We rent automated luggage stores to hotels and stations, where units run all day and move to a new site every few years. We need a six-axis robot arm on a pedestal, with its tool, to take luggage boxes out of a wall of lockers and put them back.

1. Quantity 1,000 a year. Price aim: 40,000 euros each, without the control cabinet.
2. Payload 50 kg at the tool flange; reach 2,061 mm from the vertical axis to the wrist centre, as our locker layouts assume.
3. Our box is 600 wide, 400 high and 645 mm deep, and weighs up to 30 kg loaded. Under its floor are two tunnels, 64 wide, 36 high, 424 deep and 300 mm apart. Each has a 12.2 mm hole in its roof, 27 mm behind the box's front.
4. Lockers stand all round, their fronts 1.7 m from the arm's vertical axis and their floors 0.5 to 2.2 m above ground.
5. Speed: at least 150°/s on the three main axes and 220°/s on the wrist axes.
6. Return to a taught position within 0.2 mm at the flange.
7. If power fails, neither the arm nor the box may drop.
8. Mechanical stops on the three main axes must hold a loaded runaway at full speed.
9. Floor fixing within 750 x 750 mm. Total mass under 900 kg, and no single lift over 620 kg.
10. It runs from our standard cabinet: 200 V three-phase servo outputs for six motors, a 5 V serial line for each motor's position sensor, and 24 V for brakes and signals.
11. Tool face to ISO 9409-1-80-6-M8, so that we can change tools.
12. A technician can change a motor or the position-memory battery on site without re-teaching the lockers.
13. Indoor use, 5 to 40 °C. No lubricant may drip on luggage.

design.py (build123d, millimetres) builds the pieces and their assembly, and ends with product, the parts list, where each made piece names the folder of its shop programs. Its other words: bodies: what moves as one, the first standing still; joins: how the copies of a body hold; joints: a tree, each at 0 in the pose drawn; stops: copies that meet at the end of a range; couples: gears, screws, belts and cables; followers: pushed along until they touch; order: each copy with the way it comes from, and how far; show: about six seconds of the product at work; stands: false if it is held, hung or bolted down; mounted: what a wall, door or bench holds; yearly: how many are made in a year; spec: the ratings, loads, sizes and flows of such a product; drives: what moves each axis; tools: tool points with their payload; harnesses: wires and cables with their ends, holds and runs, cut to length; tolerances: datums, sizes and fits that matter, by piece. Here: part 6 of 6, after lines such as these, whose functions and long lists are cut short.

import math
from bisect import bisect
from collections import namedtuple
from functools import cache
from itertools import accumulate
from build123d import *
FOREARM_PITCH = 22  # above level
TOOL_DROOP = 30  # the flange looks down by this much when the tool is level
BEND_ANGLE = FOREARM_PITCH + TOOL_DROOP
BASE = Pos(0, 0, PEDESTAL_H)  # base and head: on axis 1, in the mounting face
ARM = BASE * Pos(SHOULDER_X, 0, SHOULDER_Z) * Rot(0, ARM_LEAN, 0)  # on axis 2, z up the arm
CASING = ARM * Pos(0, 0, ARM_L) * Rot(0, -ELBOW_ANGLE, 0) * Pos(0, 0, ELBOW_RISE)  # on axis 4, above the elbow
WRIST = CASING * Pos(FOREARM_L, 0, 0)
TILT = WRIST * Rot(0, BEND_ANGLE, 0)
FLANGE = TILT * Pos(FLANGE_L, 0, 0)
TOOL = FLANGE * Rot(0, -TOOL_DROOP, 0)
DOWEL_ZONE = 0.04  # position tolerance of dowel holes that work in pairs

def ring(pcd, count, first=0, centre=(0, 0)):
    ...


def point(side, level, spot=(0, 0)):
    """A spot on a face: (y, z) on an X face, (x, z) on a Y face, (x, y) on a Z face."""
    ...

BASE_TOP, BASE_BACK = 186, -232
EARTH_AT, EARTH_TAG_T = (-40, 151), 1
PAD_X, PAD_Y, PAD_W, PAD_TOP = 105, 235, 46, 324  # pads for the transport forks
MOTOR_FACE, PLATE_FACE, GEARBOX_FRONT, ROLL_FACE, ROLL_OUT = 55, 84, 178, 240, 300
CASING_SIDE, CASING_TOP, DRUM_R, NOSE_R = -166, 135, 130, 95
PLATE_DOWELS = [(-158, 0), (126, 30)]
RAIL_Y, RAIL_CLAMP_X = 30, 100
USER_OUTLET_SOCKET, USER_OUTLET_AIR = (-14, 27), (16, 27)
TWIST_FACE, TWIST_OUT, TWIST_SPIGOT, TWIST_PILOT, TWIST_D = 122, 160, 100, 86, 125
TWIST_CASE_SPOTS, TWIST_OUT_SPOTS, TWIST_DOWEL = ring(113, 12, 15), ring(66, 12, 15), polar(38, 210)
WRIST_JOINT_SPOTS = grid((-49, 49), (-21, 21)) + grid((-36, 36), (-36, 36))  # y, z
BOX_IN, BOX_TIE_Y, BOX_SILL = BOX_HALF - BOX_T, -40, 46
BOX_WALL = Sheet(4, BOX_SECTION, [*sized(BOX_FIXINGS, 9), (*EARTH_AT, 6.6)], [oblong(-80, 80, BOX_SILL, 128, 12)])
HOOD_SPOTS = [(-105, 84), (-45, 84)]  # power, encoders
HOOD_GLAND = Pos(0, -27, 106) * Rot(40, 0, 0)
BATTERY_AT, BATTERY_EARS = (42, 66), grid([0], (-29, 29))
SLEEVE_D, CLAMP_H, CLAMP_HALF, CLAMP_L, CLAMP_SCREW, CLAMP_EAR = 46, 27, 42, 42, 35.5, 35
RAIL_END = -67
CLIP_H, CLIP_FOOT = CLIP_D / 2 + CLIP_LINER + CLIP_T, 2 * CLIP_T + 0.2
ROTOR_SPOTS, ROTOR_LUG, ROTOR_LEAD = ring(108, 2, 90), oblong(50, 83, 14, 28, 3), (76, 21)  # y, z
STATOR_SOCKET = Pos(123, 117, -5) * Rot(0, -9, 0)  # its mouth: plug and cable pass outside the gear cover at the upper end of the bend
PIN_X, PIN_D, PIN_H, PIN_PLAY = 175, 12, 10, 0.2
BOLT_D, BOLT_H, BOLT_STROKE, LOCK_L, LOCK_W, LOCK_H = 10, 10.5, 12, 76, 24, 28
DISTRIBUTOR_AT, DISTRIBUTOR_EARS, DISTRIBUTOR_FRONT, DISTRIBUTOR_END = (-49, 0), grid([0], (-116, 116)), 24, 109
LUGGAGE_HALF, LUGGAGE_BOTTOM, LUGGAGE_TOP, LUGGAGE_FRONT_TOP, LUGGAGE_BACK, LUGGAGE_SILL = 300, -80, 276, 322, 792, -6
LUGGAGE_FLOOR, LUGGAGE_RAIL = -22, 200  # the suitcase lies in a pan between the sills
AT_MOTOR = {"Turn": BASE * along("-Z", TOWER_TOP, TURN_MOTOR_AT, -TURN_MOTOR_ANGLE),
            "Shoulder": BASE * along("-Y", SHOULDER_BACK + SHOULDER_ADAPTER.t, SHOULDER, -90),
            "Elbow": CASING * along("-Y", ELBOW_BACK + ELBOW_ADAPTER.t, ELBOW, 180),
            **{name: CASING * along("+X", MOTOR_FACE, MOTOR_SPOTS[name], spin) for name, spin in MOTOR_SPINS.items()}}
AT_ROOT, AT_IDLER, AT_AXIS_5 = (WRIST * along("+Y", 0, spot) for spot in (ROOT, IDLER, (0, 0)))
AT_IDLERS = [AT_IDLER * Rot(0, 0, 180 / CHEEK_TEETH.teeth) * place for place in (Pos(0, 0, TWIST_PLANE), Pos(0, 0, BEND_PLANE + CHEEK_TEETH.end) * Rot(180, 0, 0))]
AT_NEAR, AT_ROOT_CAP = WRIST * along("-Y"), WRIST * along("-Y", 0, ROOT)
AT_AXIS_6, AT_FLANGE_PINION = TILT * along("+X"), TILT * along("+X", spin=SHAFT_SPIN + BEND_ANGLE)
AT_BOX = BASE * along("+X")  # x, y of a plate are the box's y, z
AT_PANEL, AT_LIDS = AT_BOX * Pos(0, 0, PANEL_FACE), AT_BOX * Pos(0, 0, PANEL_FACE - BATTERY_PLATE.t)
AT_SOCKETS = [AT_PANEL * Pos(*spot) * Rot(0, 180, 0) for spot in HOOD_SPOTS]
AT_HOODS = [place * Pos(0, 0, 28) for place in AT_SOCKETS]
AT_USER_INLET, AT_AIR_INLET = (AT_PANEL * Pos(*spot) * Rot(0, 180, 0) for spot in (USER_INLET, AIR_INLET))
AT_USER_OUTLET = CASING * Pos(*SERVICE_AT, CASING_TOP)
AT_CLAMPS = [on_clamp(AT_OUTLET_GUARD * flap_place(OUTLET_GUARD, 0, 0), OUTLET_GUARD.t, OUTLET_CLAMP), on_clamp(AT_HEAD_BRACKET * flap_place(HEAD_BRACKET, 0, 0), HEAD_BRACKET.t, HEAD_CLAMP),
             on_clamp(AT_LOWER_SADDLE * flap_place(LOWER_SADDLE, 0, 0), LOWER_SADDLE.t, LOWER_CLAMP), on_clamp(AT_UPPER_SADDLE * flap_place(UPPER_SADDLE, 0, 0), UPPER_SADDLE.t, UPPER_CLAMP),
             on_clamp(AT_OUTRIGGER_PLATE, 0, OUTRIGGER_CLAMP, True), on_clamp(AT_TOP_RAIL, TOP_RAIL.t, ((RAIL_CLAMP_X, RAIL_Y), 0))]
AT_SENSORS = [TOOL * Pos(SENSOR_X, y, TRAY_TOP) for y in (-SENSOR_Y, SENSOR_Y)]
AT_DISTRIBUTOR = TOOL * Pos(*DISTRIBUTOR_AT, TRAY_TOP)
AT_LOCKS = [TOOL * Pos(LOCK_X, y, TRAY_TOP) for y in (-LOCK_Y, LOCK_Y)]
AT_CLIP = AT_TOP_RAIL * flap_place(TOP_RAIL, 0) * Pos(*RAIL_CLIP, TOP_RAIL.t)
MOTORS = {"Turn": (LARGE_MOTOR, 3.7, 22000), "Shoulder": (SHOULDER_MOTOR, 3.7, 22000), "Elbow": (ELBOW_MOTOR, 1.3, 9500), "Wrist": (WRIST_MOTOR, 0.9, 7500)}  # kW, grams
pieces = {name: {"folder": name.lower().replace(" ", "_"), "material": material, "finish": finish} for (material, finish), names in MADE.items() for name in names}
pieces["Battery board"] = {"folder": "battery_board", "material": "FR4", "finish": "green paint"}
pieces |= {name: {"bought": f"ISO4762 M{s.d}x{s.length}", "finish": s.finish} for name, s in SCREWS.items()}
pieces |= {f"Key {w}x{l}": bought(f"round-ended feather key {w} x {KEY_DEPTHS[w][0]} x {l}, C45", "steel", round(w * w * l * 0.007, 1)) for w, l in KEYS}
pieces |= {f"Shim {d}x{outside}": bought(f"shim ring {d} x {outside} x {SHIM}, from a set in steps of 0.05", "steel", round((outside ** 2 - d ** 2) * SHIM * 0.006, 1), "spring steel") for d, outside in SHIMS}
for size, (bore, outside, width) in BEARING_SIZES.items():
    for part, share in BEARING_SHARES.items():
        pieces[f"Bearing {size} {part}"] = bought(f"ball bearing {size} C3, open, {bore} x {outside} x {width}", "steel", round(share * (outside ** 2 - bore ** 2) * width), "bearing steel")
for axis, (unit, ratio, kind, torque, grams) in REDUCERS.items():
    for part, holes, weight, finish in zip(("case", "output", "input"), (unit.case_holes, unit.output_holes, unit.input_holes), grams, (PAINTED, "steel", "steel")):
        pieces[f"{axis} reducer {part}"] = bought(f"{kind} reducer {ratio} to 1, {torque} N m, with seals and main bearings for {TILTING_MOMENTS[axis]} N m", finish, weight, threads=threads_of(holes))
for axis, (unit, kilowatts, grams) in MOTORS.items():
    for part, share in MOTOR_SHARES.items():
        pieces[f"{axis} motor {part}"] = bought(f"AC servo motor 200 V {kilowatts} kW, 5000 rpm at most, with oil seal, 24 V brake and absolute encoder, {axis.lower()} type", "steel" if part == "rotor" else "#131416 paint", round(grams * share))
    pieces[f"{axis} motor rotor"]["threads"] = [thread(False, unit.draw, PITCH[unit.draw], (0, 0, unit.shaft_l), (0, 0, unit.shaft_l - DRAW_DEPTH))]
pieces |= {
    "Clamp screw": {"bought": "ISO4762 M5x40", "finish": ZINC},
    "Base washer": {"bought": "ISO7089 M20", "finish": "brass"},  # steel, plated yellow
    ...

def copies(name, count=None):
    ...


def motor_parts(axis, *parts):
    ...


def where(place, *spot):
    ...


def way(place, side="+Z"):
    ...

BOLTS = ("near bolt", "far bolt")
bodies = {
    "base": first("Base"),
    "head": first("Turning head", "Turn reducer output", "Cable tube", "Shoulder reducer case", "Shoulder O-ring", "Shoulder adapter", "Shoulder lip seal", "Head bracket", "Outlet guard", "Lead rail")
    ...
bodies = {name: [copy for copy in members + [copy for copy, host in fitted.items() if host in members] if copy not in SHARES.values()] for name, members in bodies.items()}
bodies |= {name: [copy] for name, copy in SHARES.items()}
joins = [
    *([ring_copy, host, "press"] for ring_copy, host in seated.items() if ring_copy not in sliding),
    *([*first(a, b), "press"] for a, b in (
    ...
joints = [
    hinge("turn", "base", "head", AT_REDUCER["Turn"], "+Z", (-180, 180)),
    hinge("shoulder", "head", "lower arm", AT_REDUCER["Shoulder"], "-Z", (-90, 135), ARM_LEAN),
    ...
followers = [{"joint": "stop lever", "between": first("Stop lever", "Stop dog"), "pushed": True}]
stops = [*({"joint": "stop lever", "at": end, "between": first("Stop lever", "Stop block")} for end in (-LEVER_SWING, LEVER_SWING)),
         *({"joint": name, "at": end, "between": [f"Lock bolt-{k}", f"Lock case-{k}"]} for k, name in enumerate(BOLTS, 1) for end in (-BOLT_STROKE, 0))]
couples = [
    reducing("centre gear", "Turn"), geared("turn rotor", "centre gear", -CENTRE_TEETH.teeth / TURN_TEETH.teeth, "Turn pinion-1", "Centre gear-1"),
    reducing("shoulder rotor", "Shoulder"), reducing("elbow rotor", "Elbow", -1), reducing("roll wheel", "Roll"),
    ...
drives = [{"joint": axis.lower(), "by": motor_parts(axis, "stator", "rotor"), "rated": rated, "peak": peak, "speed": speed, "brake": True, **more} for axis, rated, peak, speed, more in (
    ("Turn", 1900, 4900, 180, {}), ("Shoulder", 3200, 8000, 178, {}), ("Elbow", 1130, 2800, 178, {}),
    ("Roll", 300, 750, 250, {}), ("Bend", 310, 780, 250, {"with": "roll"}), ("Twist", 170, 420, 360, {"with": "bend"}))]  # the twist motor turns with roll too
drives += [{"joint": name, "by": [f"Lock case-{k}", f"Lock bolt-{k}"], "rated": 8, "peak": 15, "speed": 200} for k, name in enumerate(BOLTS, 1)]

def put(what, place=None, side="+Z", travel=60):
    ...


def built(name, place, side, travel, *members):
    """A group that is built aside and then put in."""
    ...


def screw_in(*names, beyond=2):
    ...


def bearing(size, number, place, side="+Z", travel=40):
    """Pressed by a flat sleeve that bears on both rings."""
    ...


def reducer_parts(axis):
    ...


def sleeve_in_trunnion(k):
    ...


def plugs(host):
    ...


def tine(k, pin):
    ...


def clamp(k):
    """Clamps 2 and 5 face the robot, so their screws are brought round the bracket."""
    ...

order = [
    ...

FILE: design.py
    *built("wrist unit", CASING, "+X", 80,
           put("Wrist housing"), *plugs("Wrist housing"), put("Dowel-3", WRIST, "-X", 20),
           # Both near caps stay off until the gears are pressed on, so that an anvil backs the mitre gear's hub and the end of each shaft
           put("Bend mitre gear") | {"path": [way(WRIST, (0, 33, 0)), way(WRIST, (-110, 0, 0))]},
           *built("cross shaft", AT_ROOT, "+Z", 150, put("Cross shaft"), put(copies("Key 4x10", 2), AT_ROOT, "+X", 20)), *sleeve_in_trunnion(1),
           *built("tilting body", TILT, "+X", 180,
                  put("Tilting body"), *plugs("Tilting body"), bearing("16009", 1, AT_AXIS_5), put("Wrist lip seal", AT_AXIS_5),
                  *built("flange pinion", AT_AXIS_6, "+Z", 120, put("Flange pinion"), put("Shim 25x30-3", AT_AXIS_6, travel=100), bearing("6005", 1, AT_AXIS_6, travel=100),
                         put("Pinion spacer", AT_AXIS_6, travel=90), bearing("6005", 2, AT_AXIS_6, travel=50), put("Key 5x25-3", AT_FLANGE_PINION, "+X", 30)),
                  put(reducer_parts("Twist"), AT_AXIS_6), *screw_in("Twist case screw"), *plugs("Twist reducer output"),
                  *built("tool flange", AT_AXIS_6, "+Z", 40, put("Tool flange"), put("Dowel-4", AT_AXIS_6, "-Z", 20)), *screw_in("Tool flange screw")),
           *built("bend reducer", AT_NEAR, "+Z", 60, put(reducer_parts("Bend")), put("Bend output O-ring", AT_AXIS_5)),
           *screw_in("Tilting body screw"), *sleeve_in_trunnion(2), *screw_in("Trunnion screw"), put("Round cover", AT_NEAR), *screw_in("Round cover screw"),
           *built("bend shaft", AT_NEAR, "+Z", 210, put("Bend shaft"), put(["Key 5x25-2", "Key 4x10-3"], AT_AXIS_5, "+X", 20), bearing("6001", 3, AT_NEAR)),
           put(copies("Twist gear", 2), AT_AXIS_5), put(copies("Circlip", 2), AT_AXIS_5), put("Idler pin", AT_AXIS_5),
           *built("twist idler", AT_AXIS_5, "+Z", 50, put("Idler gear-1"), bearing("6201", 1, AT_IDLERS[0], "-Z")), put("Idler spacer", AT_AXIS_5),
           put(copies("Bend gear", 2), AT_AXIS_5), *built("bend idler", AT_AXIS_5, "+Z", 50, put("Idler gear-2"), bearing("6201", 2, AT_IDLERS[1], "-Z")),
           bearing("6001", 2, AT_AXIS_5), bearing("6001", 4, AT_AXIS_5), put("Shim 12x18", AT_ROOT_CAP), bearing("6001", 1, AT_ROOT_CAP),
           put("Root cap", AT_ROOT_CAP), *screw_in("Root cap screw"), put("Bend cap", AT_NEAR), *screw_in("Bend cap screw"), *plugs("Bend cap"),
           put("Gear cover", AT_AXIS_5), *screw_in("Gear cover screw"), *plugs("Gear cover")),
    *(put(copy) | {"path": [way(CASING, (-32, 0, 0)), way(CASING, (0, 4 * y, 4 * z))]} for copy, (y, z) in zip(copies("Wrist screw"), WRIST_JOINT_SPOTS)),
    put(["Lower saddle", "Upper saddle"], ARM, "-Y"), *screw_in("Saddle screw"), put(["Outrigger", "Top guard"], CASING, "-Y"), *screw_in("Outrigger screw", "Outrigger web screw", "Top guard screw", "Guard roof screw"),
    put("Outrigger plate", CASING, "-Y"), *screw_in("Outrigger plate screw"), put(["Top rail", "User outlet"], CASING), *screw_in("Top rail screw", "User outlet screw"),
    *built("connector box", BASE, "-X", 200, put("Box wrap"), put("Box wall", BASE, "+X"), put("Box frame", BASE, "-X"), put("Box floor", BASE, "-Z"), put("Cable tongue", BASE, "+X")),
    *screw_in("Box screw", "Earth screw", "Foot screw"),
    *(put(f"Clamp foot-{k}", place, travel=30) for k, place in enumerate(AT_CLAMPS, 1)),
    *built("panel", BASE, "-X", 100,
           put("Connector panel"), put(["Bulkhead socket", "Encoder socket"], BASE, "-X"), *screw_in("Bulkhead screw"), put(["User socket", "Air inlet"], BASE, "-X"),
           *screw_in("User socket screw"), put("Air inlet nut", BASE, "+X")),
    *screw_in("Panel screw"), *(step for k in range(len(AT_CLAMPS)) for step in clamp(k + 1)),
    *built("battery lid", BASE, "-X", 100,
           put("Battery plate"), put(copies("Board spacer", 4), AT_PANEL), put("Battery board", AT_PANEL), *screw_in("Board screw"), put("Battery pack", AT_PANEL), *screw_in("Battery screw")),
    put("Blank plate", BASE, "-X"), *screw_in("Lid screw"), put(["Hood", "Encoder hood"], BASE, "-X"),
    put(["Slip ring stator", "Slip ring rotor"], FLANGE, "+X", 80), *screw_in("Torque arm screw"), put("Centring ring", FLANGE, "+X"),
    *built("tool bracket", FLANGE, "+X", 40, put("Tool adapter"), put("Tool dowel", FLANGE, "-X", 20), put(copies("Gusset", 2), FLANGE, "+X"), *screw_in("Gusset screw")), *screw_in("Tool screw", "Slip ring screw"),
    put(["Clip band", "Clip liner"], AT_CLIP, travel=12),
    *built("tray", TOOL, "-Z", 90, put("Tool tray"), *tine(1, "Locating pin"), *tine(2, "Diamond pin"), *screw_in("Tine screw"),
           *(put([f"Lock case-{k}", f"Lock bolt-{k}"], TOOL) for k in (1, 2)), *screw_in("Lock screw"), put([*copies("Sensor", 2), "Distributor"], TOOL), *screw_in("Sensor screw")),
    put(copies("Tool cheek", 2), TOOL), *screw_in("Tray screw", "Rail clip screw"),
    *(put(f"Tool cover-{k}") | {"path": [[0, 0, 5], [0, side * 150, 0]]} for k, side in enumerate((-1, 1), 1)), *screw_in("Cover top screw", "Cover back screw"),
    put("Luggage box") | {"path": [[0, 0, PIN_H + 1], [440, 0, 0]], "aside": {bolt: [-BOLT_STROKE, 0, 0] for bolt in copies("Lock bolt", 2)}},
    put("Suitcase") | {"path": [[0, 0, LUGGAGE_SILL - LUGGAGE_FLOOR + 2], [0, -600, 0]]}]


# ---------------------------------------------------------------- wiring
# The cabinet is left out: it holds rectifier, six amplifiers, brake supply and the two-channel stop chain, which drops motor power and brakes.
# 200 V three-phase from amplifiers 1 to 6 -> power plug -> U, V, W, PE of each motor. At 0.69 N m/A rated torque takes 29 A (axis 1), 34 A (axis 2), 12 A (axis 3)
#   and 8 A (axes 4 to 6), on 40, 16 and 10 A contacts; the peak, 2.5 times that, lasts under a second
# Protective earth -> the power plug's earth contact -> earth screw of base and connector box; the cabinet's breaker and fuses guard every rail
# 24 V, 4 A brake supply, one switched output an axis -> power plug -> BK+, BK- in each motor's lead
# 5 V, 1 A from the servo board, with one serial pair an axis -> signal plug -> each encoder; each cable's screen has a contact (FG) at both ends
# 3.6 V from the battery board -> bridged contacts of the signal socket -> the third pair of each encoder cable, which keeps its count when the cabinet is off
# 24 V, 2 A from the controller's inputs and outputs -> signal plug -> user socket -> user outlet -> tool cable -> slip ring -> distributor
#   -> the box sensors (BOX), the bolts' coils (OPEN) and their switches (SHOT)

# Motor and user leads are loose fine-stranded PTFE cores, which bear the twist of axis 1
LEADS = {"Turn": (10, 13, 29), "Shoulder": (10, 13, 34), "Elbow": (2.5, 8, 12), "Roll": (1.5, 7, 8), "Bend": (1.5, 7, 8), "Twist": (1.5, 7, 8)}  # mm2, sleeve, amps
SLEEVE = "brown sleeve 46"  # in each clamp a rubber strip is wound under it, which the cap squeezes
ENCODER_CORES = (("PG5V", "red", 0.15), ("PG0V", "black", 0.15), ("DATA+", "blue", 0.02), ("DATA-", "white", 0.02), ("BAT", "orange", 0.01), ("GND", "grey", 0.01), ("FG", "screen", 0))
BASE_COIL = [(-122, -50, 56), (-50, -108, 38), (48, -113, 30), (116, -44, 30), (109, 53, 30), (29, 112, 32), (-45, 85, 44), (-32, 22, 86)]  # a loose turn in the glide tray shares that twist
# Each lead to the panel lies in a loop in the connector box, so that the panel can be held 120 mm off while they are fitted or mended
SERVICE_LOOPS = {"power": (320, (-335, -100, 105), (-320, -60, 150), (-305, 0, 140), (-295, 5, 90), (-255, -32, 66)),
                 "signal": (320, (-340, -30, 70), (-325, 30, 45), (-295, 65, 40), (-270, 20, 45), (-245, -30, 62)),
                 "air in": (350, (-325, -65, 172), (-300, 0, 178), (-300, 50, 135), (-280, 15, 85), (-245, -28, 70)),
                 "user in": (360, (-335, 95, 150), (-290, 115, 165), (-265, 105, 110), (-262, 40, 80), (-240, -25, 68))}
USER_PINS = ring(23, 16) + ring(13, 8)  # solder cups of the round socket
USER_CORES = len(USER_PINS)
POWER_PINS, EARTH_PIN = [(5.5 * (k % 6 - 2.5), 12 * (k // 6 - 2.5)) for k in range(6 * len(LEADS))], (0, 37)  # a row to each motor
SIGNAL_PINS = [(5 * (k % 6 - 2.5), 6 * (k // 6 - 5.5)) for k in range(72)]
TOOL_NETS = {19: "+24V", 6: "0V", 15: "BOX1", 5: "BOX2", 16: "OPEN1", 3: "OPEN2", 8: "SHOT1", 14: "SHOT2"}  # the pins of a distributor's M23 trunk socket


def end_at(on, by, place, spot, side, **more):
    return {"on": on, "by": by, "at": where(place, *spot), "out": way(place, side), **more}


def contacts(place, spots, level):
    return {str(k): where(place, *spot, level) for k, spot in enumerate(spots, 1)}


def motor_end(axis, socket):
    motor = MOTORS.get(axis, MOTORS["Wrist"])[0]
    *spot, sense = getattr(motor, socket)
    part, by = ("stator", f"{motor.plug} 6") if socket == "power" else ("encoder", f"M17 {len(ENCODER_CORES)}")
    return end_at(motor_parts(axis, part)[0], by, AT_MOTOR[axis], spot, (0, 0, sense), keyed=f"lead cut to length and marked {axis}")


def hold(place, spot, side="+X", **how):
    return {"at": where(place, *spot), "along": way(place, side), **how}


def led(place, *spots):
    return [where(place, *spot) for spot in spots]


def motor_wires(k, axis):
    size, _, amps = LEADS[axis]
    cores = (("U", size, "red", amps), ("V", size, "white", amps), ("W", size, "blue", amps), ("PE", size, "green-yellow", 0), ("BK+", 0.75, "black", 0.6), ("BK-", 0.75, "grey", 0.6))
    return [[f"{net}{k + 1}", f"power.{6 * k + pin}", f"{axis} power.{pin}", f"{mm2} mm2 PTFE 600 V {colour}", load] for pin, (net, mm2, colour, load) in enumerate(cores, 1)]


def motor_run(axis, *via):
    return {"via": [*via, f"{axis} power"], "cover": f"sleeve {LEADS[axis][1]}"}


def encoder_cores(k):
    """Three twisted pairs and the screen's drain wire."""
    return [[net if net in ("BAT", "GND") else f"{net}{k + 1}", str(len(ENCODER_CORES) * k + pin), str(pin), colour, load] for pin, (net, colour, load) in enumerate(ENCODER_CORES, 1)]


def user_net(pin):
    return TOOL_NETS.get(pin, f"USER{pin}")


arm_harness = {
    "name": "Arm", "after": f"Clamp foot-{len(AT_CLAMPS)}",
    "ends": {"power": end_at("Bulkhead socket-1", "spring", AT_SOCKETS[0], (0, 0, -12), "-Z",  # crimped contacts that latch in both inserts
                             pins=contacts(AT_SOCKETS[0], POWER_PINS, -12) | {"PE": where(AT_SOCKETS[0], *EARTH_PIN, -12)}),
             "signal": end_at("Encoder socket-1", "spring", AT_SOCKETS[1], (0, 0, -12), "-Z", pins=contacts(AT_SOCKETS[1], SIGNAL_PINS, -12)),
             "user in": end_at("User socket-1", "solder", AT_USER_INLET, (0, 0, -14), "-Z", pins=contacts(AT_USER_INLET, USER_PINS, -14)),
             "air in": end_at("Air inlet-1", "fitting", AT_AIR_INLET, (0, 0, -22), "-Z"),
             "earth": end_at("Earth screw-1", "ring M6", AT_BOX, (*EARTH_AT, BASE_BACK - BOX_WALL.t), "-X", row=[-1, 0, 0]),
             "battery": {"board": "Battery board-1", "ref": "J3"},
             "user out": end_at("User outlet-1", "M23 24", AT_USER_OUTLET, (-21, *USER_OUTLET_SOCKET), "-X"),
             "air out": end_at("User outlet-1", "fitting", AT_USER_OUTLET, (-21, *USER_OUTLET_AIR), "-X"),
             **{f"{axis} power": motor_end(axis, "power") for axis in LEADS},
             **{f"{axis} encoder": motor_end(axis, "signal") for axis in LEADS}},
    "holds": {"box": hold(BASE, (BASE_BACK + 35, BOX_TIE_Y, BOX_SILL + 15), tie="Cable tongue-1"),
              **{f"clamp {k}": hold(place, (0, 0, CLAMP_H), by=f"Clamp cap-{k}") for k, place in enumerate(AT_CLAMPS, 1)},
              "rail rear": hold(BASE, (-125, PAD_Y + 12.5, 366), tie="Lead rail-1"), "rail front": hold(BASE, (10, PAD_Y + 12.5, 366), tie="Lead rail-1"),
              "top": hold(CASING, (RAIL_END + 12, RAIL_Y, CASING_TOP + CLAMP_H + 4), tie="Top rail-1"), "drop": hold(CASING, (-236, 15, 15), "-Z")},
    "runs": [
        ["power", 330, *led(BASE, (-340, -115, 140), (-325, -100, 185), (-330, -20, 195), (-310, 20, 170), (-290, -30, 152)), "earth"],
        *({"via": [end, length, *led(BASE, *loop), "box"], **({} if end == "air in" else {"cover": "ties"})} for end, (length, *loop) in SERVICE_LOOPS.items()),
        {"via": ["battery", 270, "signal"], "cover": "braid"},
        {"via": ["box", 1225, *led(BASE, *BASE_COIL, (0, 0, 165), (0, 0, 345), (-22, -10, 425), (-90, -40, 460)), "clamp 1"], "cover": "brown sleeve"},
        {"via": ["clamp 1", 455, *led(BASE, (-275, -70, 452), (-310, -140, 420), (-290, -238, 385), (-220, -288, 362)), "clamp 2"], "cover": SLEEVE},
        {"via": ["clamp 2", 550, *led(ARM, (-208, -292, 44), (-115, -295, -20), (-21, -295, -2), (13, -290, 103)), "clamp 3"], "cover": SLEEVE},
        {"via": ["clamp 3", 276, "clamp 4"], "cover": SLEEVE},
        {"via": ["clamp 4", 672, *led(ARM, (-24, -300, 625), (-30, -300, 732), (14, -300, 801), (106, -298, 838)), "clamp 5"], "cover": SLEEVE},
        {"via": ["clamp 5", 592, *led(CASING, (270, -295, -45), (294, -265, 15), (292, -200, 66), (272, -122, 114), (230, -45, 150), (165, 15, 166)), "clamp 6"], "cover": SLEEVE},
        {"via": ["clamp 6", 156, "top"], "cover": SLEEVE},
        motor_run("Turn", "clamp 1", 415, *led(BASE, (-240, -20, 456), (-228, 70, 438), (-200, 160, 422), (-140, 240, 436))),
        {"via": ["clamp 1", 402, *led(BASE, (-245, -20, 445), (-235, 110, 385), (-195, 230, 366)), "rail rear"], "cover": "sleeve 15"},
        ["rail rear", 280, *led(BASE, (-60, 255, 410), (-70, 245, 510)), "Turn encoder"], {"via": ["rail rear", 137, "rail front"], "cover": "sleeve 15"},
        motor_run("Shoulder", "rail front", 400, *led(BASE, (65, 290, 370), (110, 345, 400), (143, 305, 428))),
        ["rail front", 300, *led(BASE, (55, 290, 395), (85, 375, 445), (135, 380, 470)), "Shoulder encoder"],
        motor_run("Roll", "top", 270, *led(CASING, (-135, 20, 156), (-180, -30, 120), (-160, -80, 87))),
        ["top", 305, *led(CASING, (-140, 20, 154), (-215, -15, 100), (-235, -70, 58)), "Roll encoder"],
        motor_run("Bend", "top", 280, *led(CASING, (-130, 38, 158), (-180, 85, 122), (-158, 132, 72))),
        ["top", 282, *led(CASING, (-140, 30, 154), (-205, 45, 115), (-232, 92, 74)), "Bend encoder"],
        {"via": ["top", 250, *led(CASING, (-145, 22, 154), (-212, 10, 92)), "drop"], "cover": "sleeve 13"},
        motor_run("Twist", "drop", 245, *led(CASING, (-218, 70, -50), (-165, 128, -66))),
        ["drop", 165, *led(CASING, (-248, 50, -42), (-232, 96, -64)), "Twist encoder"],

        motor_run("Elbow", "drop", 410, *led(CASING, (-228, 40, -75), (-180, 120, -150), (-130, 185, -198), (-88, 172, -209))),
        ["drop", 500, *led(CASING, (-238, 45, -80), (-180, 170, -160), (-110, 285, -205), (-58, 288, -210)), "Elbow encoder"],
        {"via": ["top", 335, *led(CASING, (-115, 55, 172), (-115, 125, 172), (-50, 135, 165), (10, 95, 162)), "user out"], "cover": "sleeve 9"},
        ["top", 410, *led(CASING, (-125, 60, 165), (-120, 145, 158), (-40, 160, 158), (40, 125, 162)), "air out"]],
    "wires": [
        *(wire for k, axis in enumerate(LEADS) for wire in motor_wires(k, axis)), ["PE", "power.PE", "earth.1", "10 mm2 green-yellow"],
        *([net, f"battery.{2 * k + pin}", f"signal.{len(ENCODER_CORES) * k + 4 + pin}", f"AWG24 PTFE {colour}", 0.01] for k in range(len(LEADS)) for pin, net, colour in ((1, "BAT", "red"), (2, "GND", "black"))),
        *([net, f"signal.{len(ENCODER_CORES) * len(LEADS) + k}", f"user in.{pin}", "0.5 mm2 PTFE violet", 1.2] for k, (pin, net) in enumerate(TOOL_NETS.items(), 1)),
        *([user_net(pin), f"user in.{pin}", f"user out.{pin}", "0.5 mm2 PTFE violet", 1.2] for pin in range(1, USER_CORES + 1))],
    "cables": [
        *({"kind": "3x2x0.25 screened robot cable", "d": 4.8, "from": "signal", "to": f"{axis} encoder", "cores": encoder_cores(k)} for k, axis in enumerate(LEADS)),
        {"kind": "black PU hose 10x6.5", "d": 10, "from": "air in", "to": "air out"}]}
# The tool cable's loop over the wrist gives the length for a whole turn of the forearm either way, and for the bend
TOOL_CABLE_L = 1430
TOOL_CABLE_WAY = [(385, 30, 110), (515, -35, 65), (625, -100, 30), (720, -160, 15), (840, -205, 15), (945, -215, 40), (1070, -180, 75), (1180, -115, 115), (1275, -30, 135), (1245, 80, 50)]
tool_harness = {
    "name": "Tool", "after": "@tray",
    "ends": {"outlet": end_at("User outlet-1", "M23 24", AT_USER_OUTLET, (21, *USER_OUTLET_SOCKET), "+X", keyed="pins on this side, sockets on the other"),
             "wrist": end_at("Slip ring stator-1", "M23 19", TILT * STATOR_SOCKET, (0, 0, 0), "+Z")},
    "holds": {"clip": hold(AT_CLIP, (0, 0, CLIP_H), "+Y", by="Clip liner-1")},
    "runs": [["outlet", 111, "clip"],
             {"via": ["clip", TOOL_CABLE_L, *led(CASING, *TOOL_CABLE_WAY), "wrist"], "cover": "spiral"}],
    "cables": [{"kind": "black 19x1 screened robot cable", "d": 15.5, "from": "outlet", "to": "wrist", "cores": [[user_net(pin), str(pin), str(pin), "black", 1.2] for pin in range(1, 20)]}]}
rotor_harness = {
    "name": "Slip ring", "after": "@tray",
    "ends": {"rotor": end_at("Slip ring rotor-1", "lead", FLANGE, (0, *ROTOR_LEAD), "+X"),
             "trunk": end_at("Distributor-1", "M12 8", AT_DISTRIBUTOR, (DISTRIBUTOR_FRONT, 80, 22), "+X")},
    "runs": [["rotor", 165, *led(TOOL, (60, 77, -6), (84, 78, -26), (62, 80, -43)), "trunk"]],
    "cables": [{"kind": "8x0.34 cable", "d": 6, "from": "rotor", "to": "trunk", "cores": [[net, str(k), str(pin), "black", 1.2] for k, (pin, net) in enumerate(TOOL_NETS.items(), 1)]}]}
supply_harnesses = [{
    "name": name, "after": hood,
    "ends": {"plug": end_at(socket, "heavy-duty", AT_HOODS[k - 1] * HOOD_GLAND, (0, 0, 0), "+Z", drawn=hood, amps=contact, keyed="its own insert and guide pins"),
             "cabinet": {"by": "open", "at": [190 - 20 * k, -440 + 34 * k, d / 2 + 1], "out": [-1, 0, 0]}},
    "runs": [["plug", length, *led(BASE, (-562, y - 10, 0), (-552, y - 70, -90), (-490, y - 130, -175), (-390, y - 190, -290), (-200, y - 290, -540)), "cabinet"]],
    "cables": [{"kind": kind, "d": d, "from": "plug", "to": "cabinet", "amps": amps}]}
    for k, ((y, _), (name, socket, hood, kind, d, amps, contact, length)) in enumerate(zip(HOOD_SPOTS, (
        ("Power cable", "Bulkhead socket-1", "Hood-1", "9x10 + 16x2.5 + 12x0.75 robot cable", 28, LEADS["Shoulder"][2], 40, 1222),
        ("Encoder cable", "Encoder socket-1", "Encoder hood-1", "16x2x0.5 screened robot cable", 20, 1.2, 10, 1220))), 1)]
sensor_harnesses = [{
    "name": f"Sensor {k}", "after": "Distributor-1",
    "ends": {"sensor": end_at(f"Sensor-{k}", "lead", place, (-12, 0, 11), "-X"),
             "port": end_at("Distributor-1", "M8 4", AT_DISTRIBUTOR, (DISTRIBUTOR_FRONT, side * 101, 16), "+X", keyed="lead cut to length and marked")},
    "runs": [["sensor", 120, "port"]],
    "cables": [{"kind": "3x0.25 cable", "d": 4, "from": "sensor", "to": "port", "cores": [["+24V", "1", "1", "brown", 0.1], ["0V", "2", "3", "blue", 0.1], [f"BOX{k}", "3", "4", "black", 0.1]]}]}
    for k, (place, side) in enumerate(zip(AT_SENSORS, (-1, 1)), 1)]
lock_harnesses = [{
    "name": f"Lock {k}", "after": "Distributor-1",
    "ends": {"lock": end_at(f"Lock case-{k}", "lead", place, (-LOCK_L, 0, 16), "-X"),
             "port": end_at("Distributor-1", "M8 4", AT_DISTRIBUTOR, (16, side * DISTRIBUTOR_END, 16), (0, side, 0), keyed="lead cut to length and marked")},
    "runs": [["lock", 125, "port"]],
    "cables": [{"kind": "4x0.34 cable", "d": 5.2, "from": "lock", "to": "port",
                "cores": [["+24V", "1", "1", "brown", 0.1], [f"SHOT{k}", "2", "2", "white", 0.1], ["0V", "3", "3", "blue", 0.5], [f"OPEN{k}", "4", "4", "black", 0.5]]}]}
    for k, (place, side) in enumerate(zip(AT_LOCKS, (-1, 1)), 1)]
battery_harness = {
    "name": "Battery", "after": "Battery pack-1",
    "ends": {"pack": end_at("Battery pack-1", "lead", AT_PANEL * Pos(*BATTERY_AT), (0, 15, 19), "+Z"), "board": {"board": "Battery board-1", "ref": "J1"}},
    "runs": [["pack", 45, "board"]],
    "wires": [["PACK_A", "pack.1", "board.1", "AWG24 red", 0.01], ["GND", "pack.2", "board.2", "AWG24 black", 0.01]]}
harnesses = [arm_harness, tool_harness, rotor_harness, battery_harness, *sensor_harnesses, *lock_harnesses, *supply_harnesses]


# ---------------------------------------------------------------- at work


def carry(turn, shoulder, elbow, yaw, seconds):
    """A move in which the wrist keeps the box level and swings it by yaw out of the arm's plane."""
    wrist = Rot(0, FOREARM_PITCH + elbow - shoulder, 0) * Rot(0, 0, yaw) * Rot(0, TOOL_DROOP, 0)
    (x, y, z), (_, v, w) = way(wrist, "+X"), way(wrist.inverse(), "+X")
    roll, bend, twist = (round(math.degrees(angle), 1) for angle in (math.atan2(y, -z), math.acos(x), math.atan2(v, w)))
    return {"move": {"turn": turn, "shoulder": shoulder, "elbow": elbow, "roll": roll, "bend": bend - BEND_ANGLE, "twist": twist}, "seconds": seconds}


# Paced so that the suitcase doesn't slide in its pan: under 0.4 g sideways
show = [*({"move": dict.fromkeys(BOLTS, travel), "seconds": 0.15} for travel in (-BOLT_STROKE, 0)),  # locks the box on the fork
        carry(0, -10, -12, 0, 0.6),  # draws it clear of its locker
        carry(-60, 40, 5, 0, 1.8), carry(-60, 105, 70, 0, 1.2),  # swings round and offers it at the hatch
        carry(-20, 30, -5, 0, 1.6), carry(45, 55, 45, 25, 1.9),  # takes it to the side wall and squares it to a locker there
        carry(0, 0, 0, 0, 1.5)]
# Dowel holes that pair with a second dowel or a pilot are held closer than the rest
tolerances = {
    "Elbow casing": {"general": "ISO 2768-mK", "datums": [point("-X", PLATE_FACE, (126, -30)), point("-X", PLATE_FACE + 6, PLATE_DOWELS[0])],
                     "features": [{"at": point("-X", PLATE_FACE + 6, spot), "position": DOWEL_ZONE} for spot in PLATE_DOWELS]},
    "Motor plate": {"general": "ISO 2768-mK", "datums": [point("+X", PLATE_FACE, (126, -30)), point("+X", PLATE_FACE - 6, PLATE_DOWELS[0])],
                    "features": [{"at": point("+X", PLATE_FACE - 6, spot), "position": DOWEL_ZONE} for spot in PLATE_DOWELS]},
    "Tool flange": {"general": "ISO 2768-mK", "datums": [(20, 0, TWIST_OUT), (TWIST_PILOT / 2, 0, TWIST_OUT - 1)],
                    "features": [{"at": (*TWIST_DOWEL, TWIST_OUT + 5), "position": DOWEL_ZONE}]}}
product = {
    "name": "Six-axis industrial robot arm, 50 kg payload, on a pedestal",
    "yearly": 1000,
    "pieces": pieces,
    "bodies": bodies,
    "joins": joins,
    "joints": joints,
    "couples": couples,
    "followers": followers,
    "stops": stops,
    "drives": drives,
    "tools": [{"on": "Tool flange-1", "at": where(FLANGE), "payload_kg": 50}],
    "harnesses": harnesses,
    "order": order,
    "tolerances": tolerances,
    "show": show,
    "stands": False,
    "mounted": ["Pedestal foot-1"],
    "spec": {"grams": 550000 + 190000 + 8000}}
